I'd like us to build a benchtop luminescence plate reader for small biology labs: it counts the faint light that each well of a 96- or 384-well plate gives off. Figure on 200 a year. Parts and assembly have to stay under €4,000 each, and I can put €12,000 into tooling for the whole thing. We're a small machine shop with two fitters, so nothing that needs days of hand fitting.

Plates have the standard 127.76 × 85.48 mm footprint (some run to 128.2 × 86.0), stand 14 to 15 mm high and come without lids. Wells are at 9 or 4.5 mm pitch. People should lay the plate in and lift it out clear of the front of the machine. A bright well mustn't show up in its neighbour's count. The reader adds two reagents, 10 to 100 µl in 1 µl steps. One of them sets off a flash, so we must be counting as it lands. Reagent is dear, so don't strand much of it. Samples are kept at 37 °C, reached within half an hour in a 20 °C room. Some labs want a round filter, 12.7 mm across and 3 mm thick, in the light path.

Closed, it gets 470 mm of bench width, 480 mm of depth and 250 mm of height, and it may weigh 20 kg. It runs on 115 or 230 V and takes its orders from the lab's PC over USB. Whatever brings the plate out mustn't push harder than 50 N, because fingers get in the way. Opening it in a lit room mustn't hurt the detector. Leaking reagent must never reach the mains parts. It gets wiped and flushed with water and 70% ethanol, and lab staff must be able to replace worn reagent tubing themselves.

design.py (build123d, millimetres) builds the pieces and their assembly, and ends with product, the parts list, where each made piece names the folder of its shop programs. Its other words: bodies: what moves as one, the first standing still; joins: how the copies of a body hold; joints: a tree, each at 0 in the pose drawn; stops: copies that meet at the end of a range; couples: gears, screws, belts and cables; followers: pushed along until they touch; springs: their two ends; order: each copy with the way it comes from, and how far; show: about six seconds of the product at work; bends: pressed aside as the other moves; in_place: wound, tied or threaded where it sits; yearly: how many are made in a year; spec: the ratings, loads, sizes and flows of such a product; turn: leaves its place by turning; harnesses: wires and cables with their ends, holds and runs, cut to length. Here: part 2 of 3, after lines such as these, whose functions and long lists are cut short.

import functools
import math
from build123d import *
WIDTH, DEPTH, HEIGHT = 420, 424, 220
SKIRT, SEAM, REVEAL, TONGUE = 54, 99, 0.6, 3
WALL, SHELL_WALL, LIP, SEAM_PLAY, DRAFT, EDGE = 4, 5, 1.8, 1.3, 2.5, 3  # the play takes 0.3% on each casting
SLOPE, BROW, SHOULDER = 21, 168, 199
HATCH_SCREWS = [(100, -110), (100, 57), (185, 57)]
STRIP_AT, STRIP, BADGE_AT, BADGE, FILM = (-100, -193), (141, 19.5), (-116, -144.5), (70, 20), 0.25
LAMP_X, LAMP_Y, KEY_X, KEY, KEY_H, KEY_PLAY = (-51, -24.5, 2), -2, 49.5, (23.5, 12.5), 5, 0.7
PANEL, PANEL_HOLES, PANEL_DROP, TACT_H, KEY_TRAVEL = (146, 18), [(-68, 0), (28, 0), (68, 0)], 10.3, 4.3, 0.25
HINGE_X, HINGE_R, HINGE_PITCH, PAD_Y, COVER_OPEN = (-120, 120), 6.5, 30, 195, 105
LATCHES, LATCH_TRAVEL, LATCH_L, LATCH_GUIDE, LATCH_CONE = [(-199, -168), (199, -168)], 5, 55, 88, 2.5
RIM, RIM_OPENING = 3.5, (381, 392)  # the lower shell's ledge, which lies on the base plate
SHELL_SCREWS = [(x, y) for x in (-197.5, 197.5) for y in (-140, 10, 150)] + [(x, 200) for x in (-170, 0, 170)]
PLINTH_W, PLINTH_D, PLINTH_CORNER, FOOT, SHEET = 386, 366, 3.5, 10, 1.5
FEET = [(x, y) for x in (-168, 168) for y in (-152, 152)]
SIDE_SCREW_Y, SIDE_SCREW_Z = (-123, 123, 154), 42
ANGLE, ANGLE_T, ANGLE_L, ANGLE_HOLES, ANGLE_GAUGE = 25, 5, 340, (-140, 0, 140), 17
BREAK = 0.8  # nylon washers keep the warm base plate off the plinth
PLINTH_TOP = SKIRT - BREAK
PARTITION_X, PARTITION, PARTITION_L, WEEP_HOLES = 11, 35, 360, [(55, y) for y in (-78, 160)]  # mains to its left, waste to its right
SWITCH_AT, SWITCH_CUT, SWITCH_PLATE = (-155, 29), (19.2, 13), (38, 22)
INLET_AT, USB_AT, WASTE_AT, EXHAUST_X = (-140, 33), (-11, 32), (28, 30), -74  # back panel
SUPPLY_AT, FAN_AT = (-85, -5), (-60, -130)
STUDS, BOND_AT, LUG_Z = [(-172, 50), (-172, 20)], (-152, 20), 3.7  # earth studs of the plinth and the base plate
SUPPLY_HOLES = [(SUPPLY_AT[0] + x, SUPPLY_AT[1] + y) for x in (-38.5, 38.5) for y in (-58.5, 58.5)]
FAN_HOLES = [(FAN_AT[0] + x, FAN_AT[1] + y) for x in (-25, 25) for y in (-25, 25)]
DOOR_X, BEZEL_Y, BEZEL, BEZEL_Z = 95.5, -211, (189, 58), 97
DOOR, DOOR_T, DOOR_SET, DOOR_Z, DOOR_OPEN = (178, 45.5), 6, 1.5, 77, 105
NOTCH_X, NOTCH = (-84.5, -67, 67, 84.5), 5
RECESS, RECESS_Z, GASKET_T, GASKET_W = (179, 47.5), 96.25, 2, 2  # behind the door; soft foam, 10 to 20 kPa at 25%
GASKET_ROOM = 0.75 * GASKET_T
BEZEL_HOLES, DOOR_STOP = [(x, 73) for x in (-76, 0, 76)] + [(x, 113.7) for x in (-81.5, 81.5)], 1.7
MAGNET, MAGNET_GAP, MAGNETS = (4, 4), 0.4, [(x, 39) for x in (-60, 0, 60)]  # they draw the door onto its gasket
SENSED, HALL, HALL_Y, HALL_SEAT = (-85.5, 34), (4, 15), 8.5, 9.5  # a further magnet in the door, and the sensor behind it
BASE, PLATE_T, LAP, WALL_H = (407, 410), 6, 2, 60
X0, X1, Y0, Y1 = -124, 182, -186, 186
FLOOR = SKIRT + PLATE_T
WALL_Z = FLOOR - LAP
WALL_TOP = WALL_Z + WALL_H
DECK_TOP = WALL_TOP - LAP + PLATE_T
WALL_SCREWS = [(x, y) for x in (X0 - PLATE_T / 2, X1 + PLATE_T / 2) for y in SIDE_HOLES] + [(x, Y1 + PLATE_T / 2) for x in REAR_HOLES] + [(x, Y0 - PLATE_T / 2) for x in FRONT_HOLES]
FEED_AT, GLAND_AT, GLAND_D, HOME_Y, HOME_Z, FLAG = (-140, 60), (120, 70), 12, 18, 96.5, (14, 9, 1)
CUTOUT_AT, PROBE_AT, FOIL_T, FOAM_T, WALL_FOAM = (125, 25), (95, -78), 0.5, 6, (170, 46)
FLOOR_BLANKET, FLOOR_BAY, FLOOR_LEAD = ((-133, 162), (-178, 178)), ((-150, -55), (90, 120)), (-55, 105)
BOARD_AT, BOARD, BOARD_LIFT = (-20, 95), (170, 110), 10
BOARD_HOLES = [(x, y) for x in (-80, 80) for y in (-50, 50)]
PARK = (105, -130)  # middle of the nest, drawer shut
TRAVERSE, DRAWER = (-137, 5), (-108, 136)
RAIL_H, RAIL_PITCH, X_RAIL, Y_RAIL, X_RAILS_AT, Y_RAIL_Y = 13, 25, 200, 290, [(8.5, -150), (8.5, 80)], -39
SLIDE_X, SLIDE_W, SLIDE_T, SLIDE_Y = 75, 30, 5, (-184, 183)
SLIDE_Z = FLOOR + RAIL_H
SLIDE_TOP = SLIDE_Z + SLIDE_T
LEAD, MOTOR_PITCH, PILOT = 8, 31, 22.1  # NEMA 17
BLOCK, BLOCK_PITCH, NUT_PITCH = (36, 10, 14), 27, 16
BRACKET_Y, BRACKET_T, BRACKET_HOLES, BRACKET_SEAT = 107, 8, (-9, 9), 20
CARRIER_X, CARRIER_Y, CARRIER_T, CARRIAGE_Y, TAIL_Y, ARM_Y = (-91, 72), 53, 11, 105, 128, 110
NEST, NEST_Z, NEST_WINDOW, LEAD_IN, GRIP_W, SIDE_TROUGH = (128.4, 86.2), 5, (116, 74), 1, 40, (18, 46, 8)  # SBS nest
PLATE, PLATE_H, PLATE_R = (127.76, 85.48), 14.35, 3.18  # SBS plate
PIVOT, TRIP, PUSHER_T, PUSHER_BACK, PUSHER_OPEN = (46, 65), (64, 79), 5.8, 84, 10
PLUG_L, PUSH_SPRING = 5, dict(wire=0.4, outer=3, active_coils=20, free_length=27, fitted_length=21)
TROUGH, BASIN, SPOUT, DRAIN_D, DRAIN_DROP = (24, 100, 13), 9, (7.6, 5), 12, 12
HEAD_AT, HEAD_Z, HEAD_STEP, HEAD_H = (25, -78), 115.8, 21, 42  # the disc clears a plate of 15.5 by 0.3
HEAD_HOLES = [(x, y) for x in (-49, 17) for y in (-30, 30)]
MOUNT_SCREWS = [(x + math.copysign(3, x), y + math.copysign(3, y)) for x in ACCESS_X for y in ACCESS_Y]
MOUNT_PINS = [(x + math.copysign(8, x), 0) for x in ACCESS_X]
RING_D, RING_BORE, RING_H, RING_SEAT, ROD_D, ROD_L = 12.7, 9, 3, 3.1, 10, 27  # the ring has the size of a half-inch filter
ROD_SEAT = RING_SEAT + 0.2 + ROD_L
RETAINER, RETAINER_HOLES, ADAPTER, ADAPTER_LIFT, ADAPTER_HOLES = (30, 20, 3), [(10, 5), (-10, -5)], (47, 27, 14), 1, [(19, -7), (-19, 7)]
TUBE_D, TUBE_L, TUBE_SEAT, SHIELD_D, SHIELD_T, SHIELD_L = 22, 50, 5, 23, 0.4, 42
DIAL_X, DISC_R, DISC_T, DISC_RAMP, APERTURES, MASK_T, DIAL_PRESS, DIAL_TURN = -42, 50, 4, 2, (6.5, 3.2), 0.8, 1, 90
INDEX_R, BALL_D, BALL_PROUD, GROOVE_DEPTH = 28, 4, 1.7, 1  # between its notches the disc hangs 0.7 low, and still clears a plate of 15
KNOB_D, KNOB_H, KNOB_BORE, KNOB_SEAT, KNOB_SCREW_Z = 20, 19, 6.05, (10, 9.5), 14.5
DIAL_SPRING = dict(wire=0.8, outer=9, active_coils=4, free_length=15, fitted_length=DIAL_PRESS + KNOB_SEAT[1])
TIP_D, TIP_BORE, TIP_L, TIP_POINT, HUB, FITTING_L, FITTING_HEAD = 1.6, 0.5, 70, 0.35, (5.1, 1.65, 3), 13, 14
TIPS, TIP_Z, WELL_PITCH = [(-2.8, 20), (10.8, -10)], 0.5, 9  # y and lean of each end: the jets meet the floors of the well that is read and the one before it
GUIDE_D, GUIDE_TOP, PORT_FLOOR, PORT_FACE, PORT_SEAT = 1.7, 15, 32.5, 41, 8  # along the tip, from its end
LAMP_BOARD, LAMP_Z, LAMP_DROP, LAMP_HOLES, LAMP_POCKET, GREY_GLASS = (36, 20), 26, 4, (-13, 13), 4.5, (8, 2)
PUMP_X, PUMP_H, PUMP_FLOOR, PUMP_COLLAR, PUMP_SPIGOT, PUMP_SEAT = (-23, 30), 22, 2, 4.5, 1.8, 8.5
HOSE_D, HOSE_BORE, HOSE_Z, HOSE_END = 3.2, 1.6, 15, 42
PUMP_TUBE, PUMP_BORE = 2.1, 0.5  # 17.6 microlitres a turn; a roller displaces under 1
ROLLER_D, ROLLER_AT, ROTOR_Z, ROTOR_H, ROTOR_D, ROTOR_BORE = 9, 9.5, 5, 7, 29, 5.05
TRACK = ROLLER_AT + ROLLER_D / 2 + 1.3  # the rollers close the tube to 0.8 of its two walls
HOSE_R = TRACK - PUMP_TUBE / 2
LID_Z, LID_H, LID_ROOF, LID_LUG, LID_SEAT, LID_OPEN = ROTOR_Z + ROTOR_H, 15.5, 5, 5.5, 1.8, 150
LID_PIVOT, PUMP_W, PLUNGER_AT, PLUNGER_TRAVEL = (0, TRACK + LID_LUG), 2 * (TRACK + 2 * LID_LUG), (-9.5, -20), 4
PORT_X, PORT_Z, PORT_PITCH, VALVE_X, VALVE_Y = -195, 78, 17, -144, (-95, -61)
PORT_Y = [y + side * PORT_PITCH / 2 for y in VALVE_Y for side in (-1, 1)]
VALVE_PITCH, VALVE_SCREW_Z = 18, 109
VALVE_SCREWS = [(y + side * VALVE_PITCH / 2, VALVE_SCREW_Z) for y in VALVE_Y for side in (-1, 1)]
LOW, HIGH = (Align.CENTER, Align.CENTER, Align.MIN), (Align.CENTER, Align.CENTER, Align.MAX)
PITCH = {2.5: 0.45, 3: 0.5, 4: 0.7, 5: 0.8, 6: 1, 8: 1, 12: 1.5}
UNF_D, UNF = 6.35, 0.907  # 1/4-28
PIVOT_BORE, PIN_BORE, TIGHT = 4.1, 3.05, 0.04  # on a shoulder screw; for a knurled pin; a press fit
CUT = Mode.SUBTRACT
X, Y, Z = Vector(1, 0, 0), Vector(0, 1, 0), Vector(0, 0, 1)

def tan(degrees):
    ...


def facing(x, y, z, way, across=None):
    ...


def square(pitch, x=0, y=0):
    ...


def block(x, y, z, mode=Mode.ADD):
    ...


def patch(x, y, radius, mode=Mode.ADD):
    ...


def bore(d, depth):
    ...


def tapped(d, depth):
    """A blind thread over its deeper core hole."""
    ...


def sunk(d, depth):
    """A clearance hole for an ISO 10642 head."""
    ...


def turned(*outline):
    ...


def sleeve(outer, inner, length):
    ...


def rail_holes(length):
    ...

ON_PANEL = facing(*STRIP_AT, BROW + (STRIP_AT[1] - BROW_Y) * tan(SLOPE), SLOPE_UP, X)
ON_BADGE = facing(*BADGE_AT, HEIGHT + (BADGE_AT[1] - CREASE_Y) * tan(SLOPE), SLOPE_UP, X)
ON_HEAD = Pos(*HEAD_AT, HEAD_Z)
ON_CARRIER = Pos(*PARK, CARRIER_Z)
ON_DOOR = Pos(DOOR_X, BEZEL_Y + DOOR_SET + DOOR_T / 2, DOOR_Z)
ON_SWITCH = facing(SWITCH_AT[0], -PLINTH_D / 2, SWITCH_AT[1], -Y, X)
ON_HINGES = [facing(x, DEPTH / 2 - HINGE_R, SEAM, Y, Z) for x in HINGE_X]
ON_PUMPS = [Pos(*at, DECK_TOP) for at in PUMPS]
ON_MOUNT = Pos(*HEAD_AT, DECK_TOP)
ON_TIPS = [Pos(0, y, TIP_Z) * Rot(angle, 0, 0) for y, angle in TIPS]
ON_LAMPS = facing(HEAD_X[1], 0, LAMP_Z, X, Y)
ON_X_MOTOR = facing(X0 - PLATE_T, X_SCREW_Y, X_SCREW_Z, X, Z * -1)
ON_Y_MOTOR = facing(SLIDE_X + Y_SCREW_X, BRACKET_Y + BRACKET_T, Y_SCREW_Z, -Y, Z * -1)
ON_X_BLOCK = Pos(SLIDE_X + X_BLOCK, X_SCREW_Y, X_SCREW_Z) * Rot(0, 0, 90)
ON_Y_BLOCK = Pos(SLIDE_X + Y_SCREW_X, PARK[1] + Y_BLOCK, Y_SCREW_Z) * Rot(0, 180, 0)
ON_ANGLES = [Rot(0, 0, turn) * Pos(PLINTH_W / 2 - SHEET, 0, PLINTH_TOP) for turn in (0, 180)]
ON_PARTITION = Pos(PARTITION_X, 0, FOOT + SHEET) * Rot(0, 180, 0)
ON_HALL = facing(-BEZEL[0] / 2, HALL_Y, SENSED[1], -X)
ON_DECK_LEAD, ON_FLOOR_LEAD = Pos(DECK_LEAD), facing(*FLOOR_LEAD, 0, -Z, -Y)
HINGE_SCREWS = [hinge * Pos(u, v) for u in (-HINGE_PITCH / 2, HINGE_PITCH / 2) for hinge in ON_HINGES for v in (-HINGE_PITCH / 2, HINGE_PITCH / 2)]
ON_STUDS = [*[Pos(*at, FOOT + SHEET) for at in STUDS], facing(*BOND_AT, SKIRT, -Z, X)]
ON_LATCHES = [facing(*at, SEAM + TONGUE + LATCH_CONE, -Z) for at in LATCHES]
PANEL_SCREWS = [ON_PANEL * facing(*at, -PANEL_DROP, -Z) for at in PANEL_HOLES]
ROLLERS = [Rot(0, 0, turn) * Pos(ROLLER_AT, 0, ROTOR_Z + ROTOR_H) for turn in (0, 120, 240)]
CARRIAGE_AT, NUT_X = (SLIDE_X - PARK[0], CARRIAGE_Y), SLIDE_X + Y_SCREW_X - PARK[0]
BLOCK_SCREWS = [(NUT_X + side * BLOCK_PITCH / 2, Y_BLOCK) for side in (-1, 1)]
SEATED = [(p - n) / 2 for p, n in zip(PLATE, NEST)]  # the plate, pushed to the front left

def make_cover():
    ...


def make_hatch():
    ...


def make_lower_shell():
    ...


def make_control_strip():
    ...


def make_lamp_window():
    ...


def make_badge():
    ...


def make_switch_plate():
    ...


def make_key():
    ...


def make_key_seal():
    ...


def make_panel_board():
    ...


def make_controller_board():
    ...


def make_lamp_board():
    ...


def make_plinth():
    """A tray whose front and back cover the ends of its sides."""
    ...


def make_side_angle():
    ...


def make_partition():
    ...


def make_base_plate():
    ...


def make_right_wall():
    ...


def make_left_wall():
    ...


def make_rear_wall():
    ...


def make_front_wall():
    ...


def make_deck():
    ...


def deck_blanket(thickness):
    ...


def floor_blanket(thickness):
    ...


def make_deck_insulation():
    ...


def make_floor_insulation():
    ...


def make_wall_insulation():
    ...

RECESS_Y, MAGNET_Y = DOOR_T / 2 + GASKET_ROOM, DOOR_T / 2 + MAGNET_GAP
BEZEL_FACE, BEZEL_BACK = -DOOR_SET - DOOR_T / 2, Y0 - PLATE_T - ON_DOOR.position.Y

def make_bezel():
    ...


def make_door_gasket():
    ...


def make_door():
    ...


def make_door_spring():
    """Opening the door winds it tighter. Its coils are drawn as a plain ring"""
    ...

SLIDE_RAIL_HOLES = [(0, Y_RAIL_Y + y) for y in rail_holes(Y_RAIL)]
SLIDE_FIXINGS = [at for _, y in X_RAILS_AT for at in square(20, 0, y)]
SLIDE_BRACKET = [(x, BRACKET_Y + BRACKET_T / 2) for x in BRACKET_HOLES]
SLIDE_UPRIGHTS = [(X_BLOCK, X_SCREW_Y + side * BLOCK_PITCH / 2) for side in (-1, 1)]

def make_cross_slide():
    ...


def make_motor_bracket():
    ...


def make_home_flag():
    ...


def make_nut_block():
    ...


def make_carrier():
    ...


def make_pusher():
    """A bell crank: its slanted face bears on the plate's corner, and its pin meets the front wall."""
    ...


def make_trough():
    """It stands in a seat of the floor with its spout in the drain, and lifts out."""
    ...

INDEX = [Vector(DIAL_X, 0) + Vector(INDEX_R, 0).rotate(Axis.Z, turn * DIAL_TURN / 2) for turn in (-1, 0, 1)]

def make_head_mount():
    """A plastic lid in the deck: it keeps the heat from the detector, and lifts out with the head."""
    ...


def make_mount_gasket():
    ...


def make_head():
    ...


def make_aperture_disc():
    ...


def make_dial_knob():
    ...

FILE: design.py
def make_open_ring():
    return sleeve(RING_D, RING_BORE, RING_H)


def make_cover_plate():
    with BuildPart() as plate:
        with BuildSketch():
            RectangleRounded(*RETAINER[:2], 3)
            Circle(ROD_D / 2, mode=CUT)
        extrude(amount=RETAINER[2])
        with Locations(*[(*at, RETAINER[2]) for at in RETAINER_HOLES]):
            sunk(3, RETAINER[2])
    return plate.part


def make_detector_adapter():
    """It bears on the cover plate, and its rim on a gasket."""
    with BuildPart() as adapter:
        with BuildSketch(Plane.XY.offset(ADAPTER_LIFT)):
            RectangleRounded(*ADAPTER[:2], 3)
        extrude(amount=ADAPTER[2] - ADAPTER_LIFT)
        with BuildSketch():
            RectangleRounded(RETAINER[0] + 0.4, RETAINER[1] + 0.4, 3.2)
        extrude(amount=RETAINER[2], mode=CUT)
        with Locations((0, 0, ADAPTER[2])):
            bore(14, ADAPTER[2])
            bore(SHIELD_D + 0.1, ADAPTER[2] - TUBE_SEAT)
            with Locations(*ADAPTER_HOLES):
                bore(6, 7)
                bore(3.4, ADAPTER[2])
    return adapter.part


def make_detector_gasket():
    with BuildPart() as gasket:
        with BuildSketch():
            RectangleRounded(*ADAPTER[:2], 3)
            RectangleRounded(RETAINER[0] + 0.4, RETAINER[1] + 0.4, 3.2, mode=CUT)
            with Locations(*ADAPTER_HOLES):
                Circle(1.7, mode=CUT)
        extrude(amount=1.5 * ADAPTER_LIFT)
    return gasket.part


def make_magnetic_shield():
    return sleeve(SHIELD_D, SHIELD_D - 2 * SHIELD_T, SHIELD_L)


def make_tip():
    """One tube from the hose to the jet; it comes out with its fitting, through which it runs."""
    r, point = TIP_D / 2, TIP_D / 2 - TIP_POINT
    return turned((TIP_BORE / 2, 0), (point, 0), (r, TIP_POINT), (r, TIP_L - TIP_POINT), (point, TIP_L), (TIP_BORE / 2, TIP_L))


def make_tip_adapter():
    return sleeve(*HUB)  # a dry collar on the tip, which the fitting clamps on the port's floor


# Pumps, about the motor's axis and the top of the deck

LID_STOP = LID_LUG * tan(LID_OPEN / 2)  # the open lid meets the end wall, which begins here


def make_pump_housing():
    with BuildPart() as housing:
        with BuildSketch():
            patch(PUMP_X, (-PUMP_W / 2, PUMP_W / 2), 3)
        extrude(amount=PUMP_H)
        Cylinder(11, PUMP_SPIGOT, align=HIGH)
        with BuildSketch(Plane.XY.offset(LID_Z)):  # room for the lid, which shuts on the side wall
            patch((-PUMP_W, 0), (-PUMP_W, PUMP_W), 3.5)
            patch((-PUMP_W, LID_STOP), (-20, PUMP_W), 3.5)
        extrude(amount=PUMP_H, mode=CUT)
        with BuildSketch(Plane.XY.offset(PUMP_FLOOR)):
            Circle(TRACK)
            patch((-PUMP_W, 0), (-3.5, 3.5), 1)  # a leak runs out here to the sump, and a key reaches the wheel's set screw
        extrude(amount=PUMP_H, mode=CUT)
        Cylinder(5, PUMP_COLLAR, align=LOW)  # keeps a leak off the motor's shaft
        with Locations((0, 0, PUMP_COLLAR)):
            bore(6, PUMP_COLLAR + PUMP_SPIGOT)
        with Locations(*[facing(PUMP_X[1], side * HOSE_R, HOSE_Z, X, Y) for side in (-1, 1)]):  # the tube is squeezed through a slit into its seat
            bore(PUMP_TUBE + 0.1, 10)
            Box(PUMP_TUBE - 0.3, PUMP_H - HOSE_Z, 10, align=(Align.CENTER, Align.MIN, Align.MAX), mode=CUT)
        with Locations((0, 0, LID_Z)):
            with Locations(*square(MOTOR_PITCH)[:2]):
                bore(6, LID_Z - PUMP_SEAT)
                bore(3.4, LID_Z)
            with Locations(LID_PIVOT):
                bore(PIVOT_BORE, LID_SEAT)
                tapped(3, LID_Z)
            with Locations(PLUNGER_AT):
                bore(PIVOT_BORE, PLUNGER_TRAVEL + 1)
    return housing.part


def make_pump_wheel():
    with BuildPart() as wheel:
        add(sleeve(ROTOR_D, ROTOR_BORE, ROTOR_H))
        with Locations(*[Pos(0, 0, -ROTOR_Z) * place for place in ROLLERS]):
            bore(3, ROTOR_H)
        with Locations(facing(-ROTOR_D / 2, 0, ROTOR_H / 2, -X)):
            bore(3.4, 5)
            bore(3, ROTOR_D / 2)
    return wheel.part


def make_roller():
    return sleeve(ROLLER_D, PIVOT_BORE, 5.8)


def make_pump_lid():
    """It carries the track, so that opening it relieves the tube."""
    with BuildPart() as lid:
        with BuildSketch() as shoe:
            with BuildLine():
                Polyline((0, PUMP_W / 2), (PUMP_X[0], PUMP_W / 2), (PUMP_X[0], -PUMP_W / 2), (0, -PUMP_W / 2), (0, -TRACK))
                CenterArc((0, 0), TRACK, 90, 180)
                CenterArc(LID_PIVOT, LID_LUG, -90, 180)
            make_face()
            fillet(shoe.vertices().group_by(Axis.X)[0], 2)
        extrude(amount=LID_H, dir=Z)
        with BuildSketch(Plane.XY.offset(LID_H)):
            patch((PUMP_X[0], LID_STOP), (-PUMP_W / 2, PUMP_W / 2), 2)
        extrude(amount=-LID_ROOF)
        with Locations((*LID_PIVOT, LID_H)):
            bore(7.5, LID_H + LID_SEAT - 5.9)
            bore(PIVOT_BORE, LID_H)
        with Locations((*PLUNGER_AT, LID_H)):
            bore(8, LID_H)
    return lid.part


# Bought parts

@functools.cache
def screw(head, d, length):
    r = d / 2
    top = {"socket": [(r, 0), (0.75 * d + 0.5, 0), (0.75 * d + 0.5, d), (0, d)], "sunk": [(r, -0.62 * d), (1.12 * d, 0), (0, 0)], "set": [(r, 0), (0, 0)],
           "button": [(r, 0), (0.95 * d, 0), (0.9 * d, 0.2 * d), (0.4 * d, 0.55 * d), (0, 0.55 * d)], "pan": [(r, 0), (0.95 * d, 0), (0.95 * d, 0.4 * d), (0.6 * d, 0.8 * d), (0, 0.8 * d)]}[head]
    with BuildPart() as piece:
        add(turned((0, -length), (r, -length), *top))
        with BuildSketch(Plane.XY.offset(top[-1][1])):
            RegularPolygon(0.3 * d, 6)
        extrude(amount=-0.4 * d, mode=CUT)
    return piece.part


def dowel(d, length):
    return turned((0, 0), (0.4 * d, 0), (d / 2, 0.1 * d), (d / 2, length - 0.1 * d), (0.4 * d, length), (0, length))


def knurled_pin(length, knurl):
    """Its teeth stand to 3.3 and cut into its seat; drawn as a plain band"""
    return turned((0, 0), (1.4, 0), (1.57, 0.4), (1.57, knurl - 0.4), (1.5, knurl), (1.5, length - 0.3), (1.2, length), (0, length))


def hexagon(flats, length, d):
    with BuildPart() as nut:
        with BuildSketch():
            RegularPolygon(flats / 2, 6, major_radius=False)
            Circle(d / 2, mode=CUT)
        extrude(amount=length)
    return nut.part


def barb(hose, length):
    return turned((0.3 * hose, 0), (0.5 * hose, 0), (0.5 * hose, length / 2), (0.62 * hose, length / 2), (0.45 * hose, length), (0.3 * hose, length))


def bulkhead(thread, length, flats, hose):
    """A threaded stub under a hexagon, with a barb at each end."""
    with BuildPart() as piece:
        add(hexagon(flats, 3, 0.6 * hose))
        with Locations((0, 0, -length)):
            add(sleeve(thread, 0.6 * hose, length))
        with Locations(Pos(0, 0, 3), facing(0, 0, -length, -Z)):
            add(barb(hose, 4.5 + hose))
    return piece.part


def make_tip_fitting():
    with BuildPart() as nut:
        add(turned((GUIDE_D / 2, -FITTING_L), (UNF_D / 2, -FITTING_L), (UNF_D / 2, 0), (4, 0), (4, FITTING_HEAD), (GUIDE_D / 2, FITTING_HEAD)))
        with PolarLocations(4.2, 10):
            Cylinder(0.7, FITTING_HEAD, align=LOW, mode=CUT)
    return nut.part


def make_thumb_screw():
    with BuildPart() as piece:
        add(turned((0, -12), (2, -12), (2, 0), (4, 0), (4, 6), (8, 6), (8, 9.5), (0, 9.5)))
        with PolarLocations(8.3, 16):
            Cylinder(0.7, 10, align=LOW, mode=CUT)
    return piece.part


def make_plunger_body():
    with BuildPart() as body:
        add(hexagon(10, 5, 4.06))
        with Locations((0, 0, -15)):
            add(sleeve(8, 4.06, 15))
    return body.part


def make_plunger_pin():
    return turned((0, -19), (1.7, -19), (2, -18.7), (2, 5.3), (5.5, 5.3), (5.5, 11), (9, 15), (9, 18.5), (5, 22.3), (0, 22.3))


def make_thermistor():
    return turned((0, -6), (2, -6), (2, 0), (4, 0), (4, 4), (2, 4), (2, 8), (0, 8))


def make_union():
    with BuildPart() as union:
        add(sleeve(5, 0.8 * PUMP_BORE, 2))
        with Locations((0, 0, 2)):
            add(barb(HOSE_BORE, 6))
        with Locations((0, 0, -6)):
            add(sleeve(1.3 * PUMP_BORE, 0.8 * PUMP_BORE, 6))
    return union.part


def make_drain_elbow():
    with BuildPart() as elbow:
        Cylinder(DRAIN_D / 2, PLATE_T - LAP, align=LOW)
        Cylinder(8, DRAIN_DROP + 4, align=HIGH)
        with Locations(facing(0, 7, -DRAIN_DROP, Y)):
            add(barb(4, 10))
            Cylinder(1.2, 10, mode=CUT)
        with Locations((0, 0, -DRAIN_DROP - 1.5)):
            Cylinder(4, DRAIN_DROP + PLATE_T, align=LOW, mode=CUT)
    return elbow.part


def make_valve():
    with BuildPart() as valve:
        Box(20, 28, 26, align=LOW)
        with Locations((0, 0, 26), *[facing(-10, side * PORT_PITCH / 2, PORT_Z - FLOOR, -X) for side in (-1, 1)]):
            add(barb(HOSE_BORE, 6))
        block((10, 14), (-14, 14), (4, VALVE_SCREW_Z - FLOOR + 5))
        with Locations(facing(10, 0, VALVE_SCREW_Z - FLOOR, -X, Y)), GridLocations(VALVE_PITCH, 1, 2, 1):
            bore(3.4, 4)
    return valve.part


def make_pump_tube():
    """Drawn round, although the rollers press it flat"""
    with BuildPart() as tube:
        with BuildLine() as way:
            Line((HOSE_END, HOSE_R), (0, HOSE_R))
            CenterArc((0, 0), HOSE_R, 90, 180)
            Line((0, -HOSE_R), (HOSE_END, -HOSE_R))
        with BuildSketch(facing(HOSE_END, HOSE_R, 0, X)):
            Circle(PUMP_TUBE / 2)
            Circle(PUMP_BORE / 2, mode=CUT)
        sweep(path=way.line)
        with Locations(*[facing(PUMP_X[1], side * HOSE_R, 0, X) for side in (-1, 1)]):  # retaining stops
            add(sleeve(6, PUMP_TUBE - 0.4, 3))
    return tube.part


def stepper(length):
    with BuildPart() as motor:
        Box(42.3, 42.3, length, align=HIGH)
        chamfer(motor.edges().filter_by(Axis.Z), 4.5)
        Cylinder(11, 2, align=LOW)
        with Locations((0, 0, 2)):
            bore(8.2, 9)
        with Locations(*square(MOTOR_PITCH)):
            bore(3, 4.5)
        with Locations((0, -21.15, 5.4 - length)):
            Box(16, 12, 5, mode=CUT)
    return motor.part


def lead_screw(length):
    return turned((0, -6.8), (4, -6.8), (4, length - 0.8), (3.2, length), (0, length))


def make_lead_nut():
    with BuildPart() as nut:
        add(turned((4.05, -10), (5.1, -10), (5.1, 0), (11, 0), (11, 3.5), (5.1, 3.5), (5.1, 5), (4.05, 5)))
        with Locations((0, 0, 3.5)), PolarLocations(NUT_PITCH / 2, 4):
            bore(3.5, 3.5)
    return nut.part


def make_pump_shaft():
    with BuildPart() as shaft:
        add(turned((0, -6.8), (2.5, -6.8), (2.5, 24), (0, 24)))
        block((-3, -2), (-3, 3), (9, 24), CUT)
    return shaft.part


def rail_bar(length, play):
    with BuildPart() as bar:
        with BuildSketch(Plane.YZ):
            Polygon(*[(side * (w + play), z) for side in (1, -1) for w, z in [(6, 0), (6, 3.6), (5, 4.6), (5, 5.4), (6, 6.4), (6, 8 + play)][::side]], align=None)
        extrude(amount=length / 2, both=True)
    return bar.part


def rail(length):
    with BuildPart() as piece:
        add(rail_bar(length, 0))
        with Locations(*[(x, 0, 8) for x in rail_holes(length)]):
            bore(6, 4.5)
            bore(3.5, 8)
    return piece.part


def make_carriage():
    with BuildPart() as carriage:
        block((-16.2, 16.2), (-13.5, 13.5), (3, RAIL_H))
        block((-22.7, 22.7), (-13, 13), (3, RAIL_H - 0.5))
        add(rail_bar(50, 0.1), mode=CUT)
        with Locations(*[(*at, RAIL_H) for at in square(20)]):
            bore(3, 3.5)
    return carriage.part


def insert(d):
    return turned((d / 2, 0), (d / 2, -8), (d / 2 + 0.5, -8), (d / 2 + 0.5, 0))


def make_clinch_nut():
    return turned((2, -0.9), (2.7, -0.9), (2.7, 0), (3.95, 0), (3.95, 2), (2, 2))


def make_foot():
    return turned((2.15, 0), (2.15, -2.8), (4.5, -2.8), (4.5, -FOOT), (8.5, -FOOT), (10, 0))


def gland(bundle):
    return turned((3.6, -6), (6, -6), (6, 0), (8.3, 0), (8.3, 16), (6, 22), (bundle / 2, 22), (bundle / 2, 4), (3.6, 2))


def make_shoulder_screw():
    return turned((0, -7), (1.5, -7), (1.5, 0), (2, 0), (2, 6), (3.5, 6), (3.5, 9), (0, 9))


def make_microplate():
    with BuildPart() as plate:
        with BuildSketch():
            RectangleRounded(*PLATE, PLATE_R)
        extrude(amount=2.41)
        with BuildSketch():
            RectangleRounded(123.8, 81.5, 2)
        extrude(amount=PLATE_H)
        with BuildSketch(Plane.XY.offset(PLATE_H)):
            with GridLocations(WELL_PITCH, WELL_PITCH, 12, 8):
                Circle(3.45)
        extrude(amount=-11, mode=CUT)
    return plate.part


def hinge_leaf(side, low, high):
    with BuildPart() as leaf:
        block((side * (HINGE_R + 0.3), side * 25), (-25, 25), (0, 6))
        block((0, side * 10), (low, high), (0, 6))
        with Locations(facing(0, low, HINGE_R, Y)):
            Cylinder(HINGE_R, high - low, align=LOW)
            if side < 0:
                Cylinder(3, 49, align=LOW)
            else:
                Cylinder(3.02, high - low, align=LOW, mode=CUT)
        with BuildSketch(Plane.XZ.offset(-6)):  # a dog on the fixed knuckle runs in a gap of the other, and stops it
            with Locations((0, HINGE_R)):
                first, last = (125, 180) if side < 0 else (125 - COVER_OPEN, 185)
                Polygon((0, 0), *[tuple(Vector(20, 0).rotate(Axis.Z, turn))[:2] for turn in (first, 130, last)], align=None)
                Circle(HINGE_R + side * 0.1, mode=Mode.INTERSECT)
        extrude(amount=-5 - side * 0.1, mode=Mode.ADD if side < 0 else CUT)
        with Locations(*[(side * HINGE_PITCH / 2, v * HINGE_PITCH / 2, 6) for v in (-1, 1)]):
            sunk(5, 6)
    return leaf.part


def make_captive_screw():
    groove = LATCH_GUIDE + LATCH_TRAVEL - SKIRT
    with BuildPart() as captive:
        add(turned((0, -16), (5, -16), (5, 0), (2, 0), (2, groove), (1.6, groove), (1.6, groove + 0.65), (2, groove + 0.65), (2, LATCH_L), (0, LATCH_L)))
        with Locations((0, 0, -16)), PolarLocations(5.3, 12):
            Cylinder(0.7, 12, align=LOW, mode=CUT)
        with BuildSketch(Plane.XY.offset(-16)):  # for a 3 mm key
            RegularPolygon(1.5, 6, major_radius=False)
        extrude(amount=3, mode=CUT)
    return captive.part


def make_e_clip():
    with BuildPart() as clip:
        add(sleeve(7, 3.2, 0.6))
        block((-1.4, 1.4), (0, 4), (0, 0.6), CUT)
    return clip.part


def make_switch_housing():
    with BuildPart() as housing:
        Box(21, 15, 2, align=LOW)
        Box(SWITCH_CUT[0] - 0.3, SWITCH_CUT[1] - 0.3, 12.5, align=HIGH)
        with BuildSketch(Plane.XZ):
            Polygon((9.4, -1.8), (10.15, -1.8), (9.4, -8), align=None)
            mirror(about=Plane.YZ)
        extrude(amount=3, both=True)
        block((-8.45, 8.45), (-5.65, 5.65), (-4.6, 2), CUT)
        with Locations((0, 0, -12.5), (7, 0, -12.5)):
            Box(0.8, 4.8, 7.5, align=HIGH)
        with Locations(facing(0, 6.1, 1, Y)):
            bore(1.3, 12.2)
    return housing.part


def make_switch_rocker():
    with BuildPart() as rocker:
        with BuildSketch(Plane.XZ):
            Circle(8.3)
            Polygon((0, 1.3), (-8.3, 2.8), (-8.3, -2), (8.3, -2), (8.3, 2.8), align=None, mode=Mode.INTERSECT)
        extrude(amount=5.5, both=True)
        Cylinder(0.6, 12.1, rotation=(90, 0, 0))
    return rocker.part


def make_mains_inlet():
    with BuildPart() as inlet:
        Box(31, 36, 3, align=LOW)
        Box(27.1, 31.6, 24, align=HIGH)
        with BuildSketch(Plane.XZ):
            Polygon((13.25, -1.6), (14.5, -1.6), (13.25, -8.5), align=None)
            mirror(about=Plane.YZ)
        extrude(amount=4, both=True)
        with BuildSketch(Plane.XY.offset(3)):
            Polygon((-12.3, -3.3), (12.3, -3.3), (12.3, 8.3), (7.3, 13.3), (-7.3, 13.3), (-12.3, 8.3), align=None)
        extrude(amount=-16.5, mode=CUT)
        block((-12, 12), (-14.2, -6.2), (2.5, 3), CUT)  # fuse drawer
        with Locations((-7, 3, -14), (7, 3, -14), (0, 7, -14)):
            Box(2, 4, 15.5, align=LOW)
            Box(0.8, 6.3, 18, align=HIGH)
    return inlet.part


def make_usb_socket():
    with BuildPart() as socket:
        Box(35, 14, 8, align=HIGH)
        Box(16, 14, 24, align=HIGH)
        Box(8.5, 7.8, 9, align=HIGH, mode=CUT)
        with GridLocations(27, 1, 2, 1):
            bore(3, 6)
    return socket.part


def make_power_supply():
    with BuildPart() as supply:
        block((-48.5, 48.5), (-79.5, 62.5), (0, 30))
        block((-48.5, 48.5), (62.5, 79.5), (0, 1.5))
        block((-22, 46), (62.5, 77.5), (0, 17))
        with Locations((12, 70, 17)), GridLocations(9.5, 1, 8, 1):
            Box(1.5, 15, 8, align=LOW)
        with Locations(facing(0, 0, 0, -Z, X)), GridLocations(77, 117, 2, 2):
            bore(3, 3)
    return supply.part


def make_fan_frame():
    with BuildPart() as frame:
        Box(60, 60, 25, align=LOW)
        Cylinder(28.5, 25, align=LOW, mode=CUT)
        Cylinder(15.5, 3, align=LOW)
        Cylinder(1.5, 20, align=LOW)
        with PolarLocations(22, 3, 30):
            Box(15, 4, 3, align=LOW)
        with Locations(*[(*at, 25) for at in square(50)]):
            bore(4.3, 25)
    return frame.part


def make_fan_rotor():
    with BuildPart() as rotor:
        add(turned((1.52, 3.1), (15.5, 3.1), (15.5, 24), (0, 24), (0, 20.1), (1.52, 20.1)))
        with Locations((0, 0, 14)), PolarLocations(20.5, 7):
            Box(12, 1.2, 17, rotation=(35, 0, 0))
    return rotor.part


def make_cutout():
    with BuildPart() as cutout:
        with BuildSketch():
            SlotOverall(32, 8)
            Circle(10)
            with GridLocations(24, 1, 2, 1):
                Circle(1.7, mode=CUT)
        extrude(amount=0.7)
        Cylinder(7.5, 11, align=LOW)
        with GridLocations(1, 12, 1, 2):
            Box(6.3, 0.8, 20, align=LOW)
    return cutout.part


def foil(blanket, lead):
    with BuildPart() as heater:
        add(blanket(FOIL_T))
        with Locations(lead):
            block((-7, 7), (0, 6), (0, 3))
    return heater.part


def make_standoff():
    with BuildPart() as standoff:
        add(hexagon(5.5, BOARD_LIFT, 3))
        Cylinder(1.5, 10, align=LOW, mode=CUT)
        with Locations((0, 0, -6)):
            Cylinder(1.5, 10, align=LOW)
    return standoff.part


def make_tact_body():
    with BuildPart() as body:
        Box(6, 6, 3.5, align=LOW)
        with Locations((0, 0, 3.5)):
            bore(3.6, 1.3)
    return body.part


def make_tie_mount():
    with BuildPart() as mount:
        Box(10, 10, 4, align=LOW)
        block((-1.6, 1.6), (-5, 5), (1.2, 2.8), CUT)
    return mount.part


def each(place, points, z=0, way=Z):
    return [place * facing(*at, z, way) for at in points]


# Self-adhesive mounts for cable ties: what each is stuck to, and its place, with x along the bundle
TIES = [*[("Plinth-1", facing(x, y, FOOT + SHEET, Z, Y)) for x, y in ((-150, 95), (-150, -10), (-150, -115), (-20, -70), (-20, 60))],
        *[("Nut block-1", ON_X_BLOCK * facing(x, 0, BLOCK[2] / 2, Z, Y)) for x in (-13, 13)],
        *[("Base plate-1", Pos(x, 177, FLOOR)) for x in (10, -55)], ("Base plate-1", facing(-178, 80, FLOOR, Z, Y)),
        ("Left wall-1", facing(X0 - PLATE_T, FEED_AT[1], 106, -X, Z)), ("Lower shell-1", facing(-198, -46, PORT_Z + 14, Z, Y)),
        *[("Deck-1", Pos(x, y, DECK_TOP)) for x, y in ((-122, 126), (-122, 99), (-118, 24), (30, 178))], ("Deck-1", facing(95, 55, DECK_TOP, Z, Y)),
        *[("Cover-1", facing(-86, y, HEIGHT - WALL, -Z, Y)) for y in (-105, 25, 155)],
        ("Base plate-1", facing(-110, FLOOR_LEAD[1], SKIRT, -Z, X)), ("Partition-1", facing(PARTITION_X + ANGLE_T, 45, 37, X, Y))]


if __name__ == "__main__":
    here, floor, top = Location(), FOOT + SHEET, ON_HEAD * Pos(0, 0, HEAD_H)
    back = lambda at: facing(at[0], PLINTH_D / 2, at[1], Y, Z)
    dial = ON_HEAD * Pos(DIAL_X, 0)
    motors = [pump * Pos(0, 0, WALL_TOP - DECK_TOP) for pump in ON_PUMPS]
    nuts = [place * facing(0, BLOCK[1] / 2, 0, Y, X) for place in (ON_X_BLOCK, ON_Y_BLOCK)]
    key = ON_PANEL * Pos(KEY_X, 0)
    assembly = Compound(children=[
        Pos(0, 0, FOOT) * make_plinth(),  # Plinth-1
        *[place * make_clinch_nut() for place in each(here, FEET, floor)],  # Clinch nut
        *[place * make_foot() for place in each(here, FEET, FOOT)],  # Foot
        *[place * screw("pan", 4, 8) for place in each(here, FEET, FOOT - 2.8, -Z)],  # Foot screw
        *[stud * Pos(0, 0, -t) * dowel(4, 20) for stud, t in zip(ON_STUDS, (SHEET, SHEET, PLATE_T))],  # Earth stud
        *[stud * sleeve(8, 4.3, 0.5) for stud in ON_STUDS],  # Earth washer
        *[stud * Pos(0, 0, 0.5) * hexagon(7, 3.2, 4) for stud in ON_STUDS],  # Earth nut
        *[stud * Pos(0, 0, LUG_Z + lugs) * hexagon(7, 5, 4) for stud, lugs in zip(ON_STUDS, (2, 1, 1))],  # Lug nut
        ON_SWITCH * make_switch_plate(),  # Switch plate-1
        ON_SWITCH * Pos(0, 0, FILM) * make_switch_housing(),  # Switch housing-1
        ON_SWITCH * Pos(0, 0, FILM + 1) * Rot(0, -10, 0) * make_switch_rocker(),  # Switch rocker-1
        back(INLET_AT) * make_mains_inlet(),  # Mains inlet-1
        back(USB_AT) * Pos(0, 0, -SHEET) * Rot(0, 0, 90) * make_usb_socket(),  # USB socket-1
        *[place * screw("button", 3, 6) for place in each(back(USB_AT), [(0, -13.5), (0, 13.5)])],  # Socket screw
        back(WASTE_AT) * bulkhead(8, 8, 12, 4),  # Waste port-1
        back(WASTE_AT) * Pos(0, 0, -SHEET - 4) * hexagon(13, 4, 8),  # Waste nut-1
        Pos(*SUPPLY_AT, floor) * make_power_supply(),  # Power supply-1
        *[place * screw("button", 3, 4) for place in each(here, SUPPLY_HOLES, FOOT, -Z)],  # Supply screw
        Pos(*FAN_AT, floor) * make_fan_frame(),  # Fan frame-1
        Pos(*FAN_AT, floor) * make_fan_rotor(),  # Fan rotor-1
        *[place * screw("button", 3, 35) for place in each(here, FAN_HOLES, FOOT, -Z)],  # Fan screw
        *[place * hexagon(5.5, 4, 3) for place in each(here, FAN_HOLES, floor + 25)],  # Fan nut
        *[angle * make_side_angle() for angle in ON_ANGLES],  # Side angle
        *[angle * Pos(-ANGLE_GAUGE, y) * sleeve(9, 4.3, BREAK) for angle in ON_ANGLES for y in ANGLE_HOLES],  # Angle washer
        *[place * screw("socket", 4, 12) for angle in ON_ANGLES for place in each(angle, [(-ANGLE_GAUGE, y) for y in ANGLE_HOLES], -ANGLE_T, -Z)],  # Angle screw
        ON_PARTITION * make_partition(),  # Partition-1
        *[ON_PARTITION * Pos(-ANGLE_GAUGE, y, SHEET) * screw("button", 4, 8) for y in ANGLE_HOLES],  # Partition screw
        *[angle * facing(SHEET, y, SIDE_SCREW_Z - PLINTH_TOP, X) * screw("button", 4, 8) for angle in ON_ANGLES for y in SIDE_SCREW_Y],  # Plinth screw

        here * make_base_plate(),  # Base plate-1
        Pos(*FEED_AT, FLOOR) * gland(6.2),  # Floor gland-1
        Pos(0, 0, SKIRT) * foil(floor_blanket, ON_FLOOR_LEAD),  # Floor heater-1
        Pos(0, 0, SKIRT - FOIL_T) * make_floor_insulation(),  # Floor insulation-1
        Pos(0, Y0) * make_front_wall(),  # Front wall-1
        Pos(0, Y1, WALL_Z + WALL_TOP) * Rot(180, 0, 0) * make_rear_wall(),  # Rear wall-1
        Pos(X0 - PLATE_T, 0) * Rot(0, 0, 90) * make_left_wall(),  # Left wall-1
        Pos(X1, 0) * Rot(0, 0, 90) * make_right_wall(),  # Right wall-1
        *[place * screw("sunk", 3, 10) for place in each(here, WALL_SCREWS, SKIRT, -Z)],  # Wall screw
        facing(X0 - PLATE_T, *GLAND_AT, -X) * gland(4.4),  # Gland-1
        *[place * make_wall_insulation() for place in (*[facing(X1 + PLATE_T, y, 93, X, Y) for y in (-73, 99)], facing(0, Y1 + PLATE_T, 93, Y, X))],  # Wall insulation
        Pos(*HEAD_AT, FLOOR - LAP) * make_trough(),  # Trough-1
        Pos(*HEAD_AT, SKIRT) * make_drain_elbow(),  # Drain elbow-1

        *[Pos(*at, FLOOR) * rail(X_RAIL) for at in X_RAILS_AT],  # X rail
        *[Pos(SLIDE_X, y, FLOOR) * make_carriage() for _, y in X_RAILS_AT],  # X carriage
        *[Pos(x + k, y, FLOOR + 3.5) * screw("socket", 3, 8) for x, y in X_RAILS_AT for k in rail_holes(X_RAIL)],  # X rail screw
        Pos(SLIDE_X, 0, SLIDE_TOP) * make_cross_slide(),  # Cross slide-1
        *[place * screw("button", 3, 8) for place in each(Pos(SLIDE_X, 0), SLIDE_FIXINGS, SLIDE_TOP)],  # Slide screw
        Pos(SLIDE_X, Y_RAIL_Y, SLIDE_TOP) * Rot(0, 0, 90) * rail(Y_RAIL),  # Y rail-1
        Pos(SLIDE_X, PARK[1] + CARRIAGE_Y, SLIDE_TOP) * Rot(0, 0, 90) * make_carriage(),  # Y carriage-1
        *[place * screw("socket", 3, 8) for place in each(Pos(SLIDE_X, 0), SLIDE_RAIL_HOLES, SLIDE_TOP + 3.5)],  # Y rail screw
        Pos(SLIDE_X, BRACKET_Y, SLIDE_TOP) * make_motor_bracket(),  # Motor bracket-1
        *[place * screw("socket", 3, 25) for place in each(Pos(SLIDE_X, 0), SLIDE_BRACKET, SLIDE_TOP + BRACKET_SEAT)],  # Bracket screw
        *[place * make_nut_block() for place in (ON_X_BLOCK, ON_Y_BLOCK)],  # Nut block
        *[place * screw("button", 3, 10) for place in each(Pos(SLIDE_X, 0), SLIDE_UPRIGHTS, SLIDE_Z, -Z)],  # Upright screw
        ON_X_MOTOR * stepper(40),  # X motor-1
        ON_X_MOTOR * lead_screw(200),  # X lead screw-1
        nuts[0] * make_lead_nut(),  # X nut-1
        *[place * screw("socket", 3, 10) for place in each(ON_X_MOTOR, square(MOTOR_PITCH), PLATE_T)],  # X motor screw
        ON_Y_MOTOR * stepper(40),  # Y motor-1
        ON_Y_MOTOR * lead_screw(300),  # Y lead screw-1
        nuts[1] * make_lead_nut(),  # Y nut-1
        *[place * screw("socket", 3, 8) for place in each(ON_Y_MOTOR, square(MOTOR_PITCH), BRACKET_T - 3.5)],  # Y motor screw
        *[nut * Pos(side * NUT_PITCH / 2, 0, 3.5) * screw("socket", 3, 10) for nut in nuts for side in (-1, 1)],  # Nut screw
        *[place * sleeve(8, 0, 22) for place in (facing(X0 - 0.2, HOME_Y, HOME_Z, -X), facing(SLIDE_X, BRACKET_Y + 0.2, HOME_Z, Y))],  # Home sensor
        *[place * hexagon(13, 4, 8) for place in (facing(X0 - PLATE_T, HOME_Y, HOME_Z, -X), facing(SLIDE_X, BRACKET_Y + BRACKET_T, HOME_Z, Y))],  # Sensor nut
        ON_CARRIER * make_carrier(),  # Carrier-1
        *[place * make_home_flag() for place in (facing(PARK[0] + CARRIER_X[0], HOME_Y + DRAWER[0], HOME_Z, -X, Y), facing(SLIDE_X, PARK[1] + TAIL_Y, HOME_Z, Y, X))],  # Home flag
        *[place * screw("socket", 3, 8) for place in each(ON_CARRIER, square(20, *CARRIAGE_AT), CARRIER_T - 6)],  # Carrier screw
        *[place * screw("socket", 3, 10) for place in each(ON_CARRIER, BLOCK_SCREWS, CARRIER_T - 6)],  # Block screw
        ON_CARRIER * Pos(*PIVOT, NEST_Z + 0.1) * make_pusher(),  # Pusher-1
        ON_CARRIER * facing(*TRIP, NEST_Z + 0.1 + PUSHER_T, -Z) * knurled_pin(24, 5.5),  # Trip pin-1
        ON_CARRIER * facing(TRIP[0], PUSHER_BACK, NEST_Z + 2.5, Y) * sleeve(3, 2.2, PUSH_SPRING["fitted_length"]),  # Pusher spring-1
        ON_CARRIER * facing(TRIP[0], ARM_Y, NEST_Z + 2.5, Y) * screw("set", 4, PLUG_L),  # Spring plug-1
        ON_CARRIER * Pos(*SEATED, NEST_Z) * make_microplate(),  # Microplate-1

        ON_DOOR * make_bezel(),  # Bezel-1
        *[ON_DOOR * Pos(0, y) * make_door_gasket() for y in (0, BEZEL_BACK - GASKET_ROOM + GASKET_T - RECESS_Y)],  # Door gasket
        ON_DOOR * ON_HALL * Pos(0, 0, -HALL_SEAT) * sleeve(HALL[0], 0, HALL[1]),  # Door sensor-1
        ON_DOOR * make_door(),  # Door-1
        *[ON_DOOR * Pos(x, 0) * make_door_spring() for x in NOTCH_X],  # Door spring
        *[ON_DOOR * facing(side * BEZEL[0] / 2, 0, 0, X * -side) * knurled_pin(36, 4.5) for side in (-1, 1)],  # Door pin
        *[ON_DOOR * facing(x, y, z, way) * dowel(*MAGNET) for y, way, places in ((MAGNET_Y, Y, MAGNETS), (DOOR_T / 2, -Y, (*MAGNETS, SENSED))) for x, z in places],  # Magnet
        *[facing(DOOR_X + x, Y0, z, Y) * screw("sunk", 3, 12) for x, z in BEZEL_HOLES],  # Bezel screw

        here * make_deck(),  # Deck-1
        *[place * screw("sunk", 3, 10) for place in each(here, WALL_SCREWS, DECK_TOP)],  # Deck screw
        Pos(0, 0, DECK_TOP) * foil(deck_blanket, ON_DECK_LEAD),  # Deck heater-1
        Pos(0, 0, DECK_TOP + FOIL_T) * make_deck_insulation(),  # Deck insulation-1
        Pos(*PROBE_AT, DECK_TOP) * make_thermistor(),  # Thermistor-1
        Pos(*CUTOUT_AT, DECK_TOP) * make_cutout(),  # Thermal cutout-1
        *[place * screw("button", 3, 6) for place in each(Pos(CUTOUT_AT), [(-12, 0), (12, 0)], DECK_TOP + 0.7)],  # Cutout screw
        *[place * make_standoff() for place in each(Pos(BOARD_AT), BOARD_HOLES, DECK_TOP)],  # Standoff
        Pos(*BOARD_AT, DECK_TOP + BOARD_LIFT) * make_controller_board(),  # Controller board-1
        *[place * screw("button", 3, 6) for place in each(Pos(BOARD_AT), BOARD_HOLES, DECK_TOP + BOARD_LIFT + 1.6)],  # Board screw

        *[place * knurled_pin(10, 6) for place in each(ON_MOUNT, MOUNT_PINS, -PLATE_T)],  # Mount pin
        ON_MOUNT * make_head_mount(),  # Head mount-1
        ON_MOUNT * make_mount_gasket(),  # Mount gasket-1
        *[place * make_thumb_screw() for place in each(ON_MOUNT, MOUNT_SCREWS, PLATE_T)],  # Thumb screw
        ON_HEAD * make_head(),  # Head-1

        *[place * screw("socket", 3, 16) for place in each(ON_HEAD, HEAD_HOLES, HEAD_STEP)],  # Head screw
        dial * make_aperture_disc(),  # Aperture disc-1
        dial * Pos(0, 0, -DISC_T) * dowel(6, 45),  # Dial shaft-1
        ON_HEAD * Pos(INDEX[0].X, INDEX[0].Y, BALL_PROUD - BALL_D / 2) * Sphere(BALL_D / 2),  # Index ball-1
        dial * Pos(0, 0, HEAD_STEP) * sleeve(9, 7.4, DIAL_SPRING["fitted_length"]),  # Dial spring-1
        dial * Pos(0, 0, HEAD_STEP + DIAL_PRESS) * make_dial_knob(),  # Dial knob-1
        dial * facing(-9, 0, HEAD_STEP + DIAL_PRESS + KNOB_SCREW_Z, -X) * screw("set", 3, 6),  # Knob screw-1
        top * Pos(0, 0, -ROD_SEAT) * sleeve(ROD_D, 0, ROD_L),  # Light guide-1
        top * Pos(0, 0, -RING_SEAT) * make_open_ring(),  # Open ring-1
        top * make_cover_plate(),  # Cover plate-1
        *[place * screw("sunk", 3, 8) for place in each(top, RETAINER_HOLES, RETAINER[2])],  # Cover plate screw
        top * make_detector_adapter(),  # Detector adapter-1
        top * make_detector_gasket(),  # Detector gasket-1
        *[place * screw("socket", 3, 12) for place in each(top, ADAPTER_HOLES, 7)],  # Detector screw
        top * Pos(0, 0, TUBE_SEAT) * make_magnetic_shield(),  # Magnetic shield-1
        top * Pos(0, 0, TUBE_SEAT) * sleeve(TUBE_D, 0, TUBE_L),
        ON_HEAD * ON_LAMPS * Pos(0, 0, -LAMP_POCKET) * sleeve(GREY_GLASS[0], 0, GREY_GLASS[1]),  # Grey glass-1
        ON_HEAD * ON_LAMPS * Pos(0, 0, -0.6) * Torus(4.75, 0.75),  # Lamp seal-1
        ON_HEAD * ON_LAMPS * Pos(0, LAMP_DROP) * make_lamp_board(),  # Lamp board-1
        *[place * screw("pan", 2.5, 6) for place in each(ON_HEAD * ON_LAMPS, [(x, 0) for x in LAMP_HOLES], 1.6)],  # Lamp screw
        *[ON_HEAD * tip * make_tip() for tip in ON_TIPS],  # Tip
        *[ON_HEAD * tip * Pos(0, 0, PORT_FLOOR) * make_tip_adapter() for tip in ON_TIPS],  # Tip adapter
        *[ON_HEAD * tip * Pos(0, 0, PORT_FLOOR + HUB[2] + FITTING_L) * make_tip_fitting() for tip in ON_TIPS],  # Tip fitting

        *[place * Rot(0, 0, -90) * stepper(34) for place in motors],  # Pump motor
        *[place * make_pump_shaft() for place in motors],  # Pump shaft
        *[place * screw("sunk", 3, 8) for pump in ON_PUMPS for place in each(pump, square(MOTOR_PITCH)[2:])],  # Pump motor screw
        *[pump * make_pump_housing() for pump in ON_PUMPS],  # Pump housing
        *[place * screw("socket", 3, 16) for pump in ON_PUMPS for place in each(pump, square(MOTOR_PITCH)[:2], PUMP_SEAT)],  # Pump screw
        *[pump * Pos(0, 0, ROTOR_Z) * make_pump_wheel() for pump in ON_PUMPS],  # Pump wheel
        *[pump * facing(-8, 0, ROTOR_Z + ROTOR_H / 2, -X) * screw("set", 3, 6) for pump in ON_PUMPS],  # Wheel screw
        *[pump * place * Pos(0, 0, 0.1) * make_roller() for pump in ON_PUMPS for place in ROLLERS],  # Roller
        *[place * make_shoulder_screw() for place in (
            *[pump * place for pump in ON_PUMPS for place in ROLLERS], *[pump * Pos(*LID_PIVOT, LID_Z - LID_SEAT) for pump in ON_PUMPS], ON_CARRIER * Pos(*PIVOT, NEST_Z))],  # Shoulder screw
        *[pump * Pos(0, 0, HOSE_Z) * make_pump_tube() for pump in ON_PUMPS],  # Pump tube
        *[pump * facing(HOSE_END, side * HOSE_R, HOSE_Z, X) * make_union() for pump in ON_PUMPS for side in (-1, 1)],  # Union
        *[pump * Pos(0, 0, LID_Z) * make_pump_lid() for pump in ON_PUMPS],  # Pump lid
        *[pump * Pos(*PLUNGER_AT, LID_Z + LID_H) * make_plunger_body() for pump in ON_PUMPS],  # Plunger body
        *[pump * Pos(*PLUNGER_AT, LID_Z + LID_H) * make_plunger_pin() for pump in ON_PUMPS],  # Plunger pin
        *[Pos(VALVE_X, y, FLOOR) * make_valve() for y in VALVE_Y],  # Valve
        *[facing(VALVE_X + 10, *at, -X) * screw("socket", 3, 10) for at in VALVE_SCREWS],  # Valve screw
        *[facing(PORT_X, y, PORT_Z, -X) * bulkhead(5, 8, 8, HOSE_BORE) for y in PORT_Y],  # Inlet
        *[facing(PORT_X + WALL, y, PORT_Z, X) * hexagon(8, 2.7, 5) for y in PORT_Y],  # Inlet nut

        here * make_lower_shell(),  # Lower shell-1
        *[place * sleeve(9, 4.3, 0.8) for place in each(here, SHELL_SCREWS, FLOOR + RIM)],  # Shell washer
        *[place * screw("socket", 4, 10) for place in each(here, SHELL_SCREWS, FLOOR + RIM + 0.8)],  # Shell screw
        here * make_cover(),  # Cover-1
        here * make_hatch(),  # Hatch-1
        *[place * screw("pan", 2.9, 9.5) for place in each(here, HATCH_SCREWS, SHOULDER - WALL - 9, -Z)],  # Hatch screw
        *[place * insert(5) for place in HINGE_SCREWS],  # Hinge insert
        *[place * hinge_leaf(-1, -25, 6) for place in ON_HINGES],  # Fixed leaf
        *[place * hinge_leaf(1, 6.2, 25) for place in ON_HINGES],  # Moving leaf
        *[place * Pos(0, 0, 6) * screw("sunk", 5, 12) for place in HINGE_SCREWS],  # Hinge screw
        *[place * insert(4) for place in ON_LATCHES],  # Latch insert
        *[Pos(*at, SKIRT) * make_captive_screw() for at in LATCHES],  # Captive screw
        *[Pos(*at, LATCH_GUIDE + LATCH_TRAVEL) * make_e_clip() for at in LATCHES],  # E-clip
        ON_BADGE * Pos(0, 0, -FILM) * make_badge(),  # Badge-1
        ON_PANEL * Pos(LAMP_X[1], LAMP_Y, -2 * FILM) * make_lamp_window(),  # Lamp window-1
        ON_PANEL * Pos(0, 0, -FILM) * make_control_strip(),  # Control strip-1
        key * Pos(0, 0, -WALL - KEY_PLAY) * make_key(),  # Key-1
        key * Pos(0, 0, -WALL - KEY_PLAY) * make_key_seal(),  # Key seal-1
        ON_PANEL * Pos(0, 0, -PANEL_DROP - 1.6) * make_panel_board(),  # Panel board-1
        key * Pos(0, 0, -PANEL_DROP) * make_tact_body(),  # Key switch-1
        key * Pos(0, 0, TACT_H - 1.6 - PANEL_DROP) * sleeve(3.5, 0, 1.6),  # Key button-1
        *[place * Pos(0, 0, 1.6) * screw("pan", 2.9, 8) for place in PANEL_SCREWS],  # Panel screw
        *[place * make_tie_mount() for _, place in TIES],  # Tie mount
    ])


def copies(name, last, first=1):
    return [f"{name}-{k}" for k in range(first, last + 1)]


def made(material, finish, *names):
    return {name: {"folder": name.lower().replace(" ", "_"), "material": material, "finish": finish} for name in names}


def bought(what, *names, **more):
    return {name: {"bought": what, **more} for name in names}


def stainless(what, *names):
    """Fasteners that spilt reagent may reach."""
    return bought(what, *names, material="stainless steel 304 (A2)", finish="stainless steel")


def unit(what, material, finish, **grams):
    """A bought unit: its pieces, each with its mass and, after that, its threads."""
    return {name.replace("_", " "): {"bought": what, "material": material, "finish": finish, **({"grams": g[0], "threads": g[1]} if isinstance(g, tuple) else {"grams": g})} for name, g in grams.items()}


def thread(d, start, stop, at=((0, 0),), male=False, pitch=None):
    return [{"male": male, "d": d, "pitch": pitch or PITCH[d], "from": [*p, start], "to": [*p, stop]} for p in at]


def spot(place, x=0, y=0, z=0):
    return [round(v, 3) for v in (place * Pos(x, y, z)).position]


def aim(place, way=Z):
    return [round(v, 4) for v in (place * Pos(way)).position - place.position]


def put(names, way, travel, **more):
    return {"put": [names] if isinstance(names, str) else names, "from": list(way), "travel": travel, **more}


def group(name, first, *steps):
    return {"group": name, "steps": [{"put": [first] if isinstance(first, str) else first}, *steps]}


def joint(name, kind, on, at, axis, span=None, **more):
    return {"name": name, "type": kind, "on": on, "moves": name, "at": list(at), "axis": list(axis), **({"range": list(span)} if span else {}), **more}


def act(name, moves, grip, at, by, *curve):
    return {"act": name, "joint": moves, "from": curve[0][0], "to": curve[-1][0], "grip": grip, "at": at, "hold": "Base plate-1", "by": by, "curve": [list(point) for point in curve], "source": "worked"}


def mounts(copy):
    return [f"Tie mount-{k}" for k, (on, _) in enumerate(TIES, 1) if on == copy]


def ties(bundle, *numbers):
    return {f"t{k}": {"tie": f"Tie mount-{k}", "at": spot(TIES[k - 1][1], z=4 + bundle / 2), "along": aim(TIES[k - 1][1], X)} for k in numbers}


def end(on, by, place, at=(0, 0, 0), out=Z, row=None, **more):
    return {"on": on, "by": by, "at": spot(place, *at), "out": aim(place, out), "row": aim(place, row or (Y if out.X else X)), **more}


def socket(number, **more):
    return {"board": "Controller board-1", "ref": f"J{number}", **more}


def motor_plug(on, place, length):
    return end(on, "JST PH 6", place, (0, -21.15, 5.4 - length), -Y)


def coils(axis, plug, first=1):
    return [[f"{axis}_{coil}", f"ctl.{first + k}", f"{plug}.{pin}", f"AWG24 {colour} flex", 1] for k, (coil, pin, colour) in enumerate((("A1", 1, "black"), ("A2", 4, "green"), ("B1", 3, "red"), ("B2", 6, "blue")))]


def home(axis, first):
    return [[net, f"ctl.{first + k}", f"home.{k + 1}", f"AWG26 {colour} flex", 0.02] for k, (net, colour) in enumerate((("+24V_AUX", "brown"), (f"{axis}_HOME", "black"), ("GND", "blue")))]


def straight(nets, to):
    colours = ["red", "orange", "yellow", "green", "blue", "white"][:len(nets) - 1] + ["black"]
    return [[net, f"ctl.{k}", f"{to}.{k}", f"AWG28 {colour} flex", 0.1] for k, (net, colour) in enumerate(zip(nets, colours), 1)]


def taped(along, *places):
    return {f"{along} {k}": {"by": "tape", "on": "Deck insulation-1", "at": [*at, DECK_TOP + FOIL_T + FOAM_T + 1.5], "along": list(X if along == "x" else Y)} for k, at in enumerate(places, 1)}
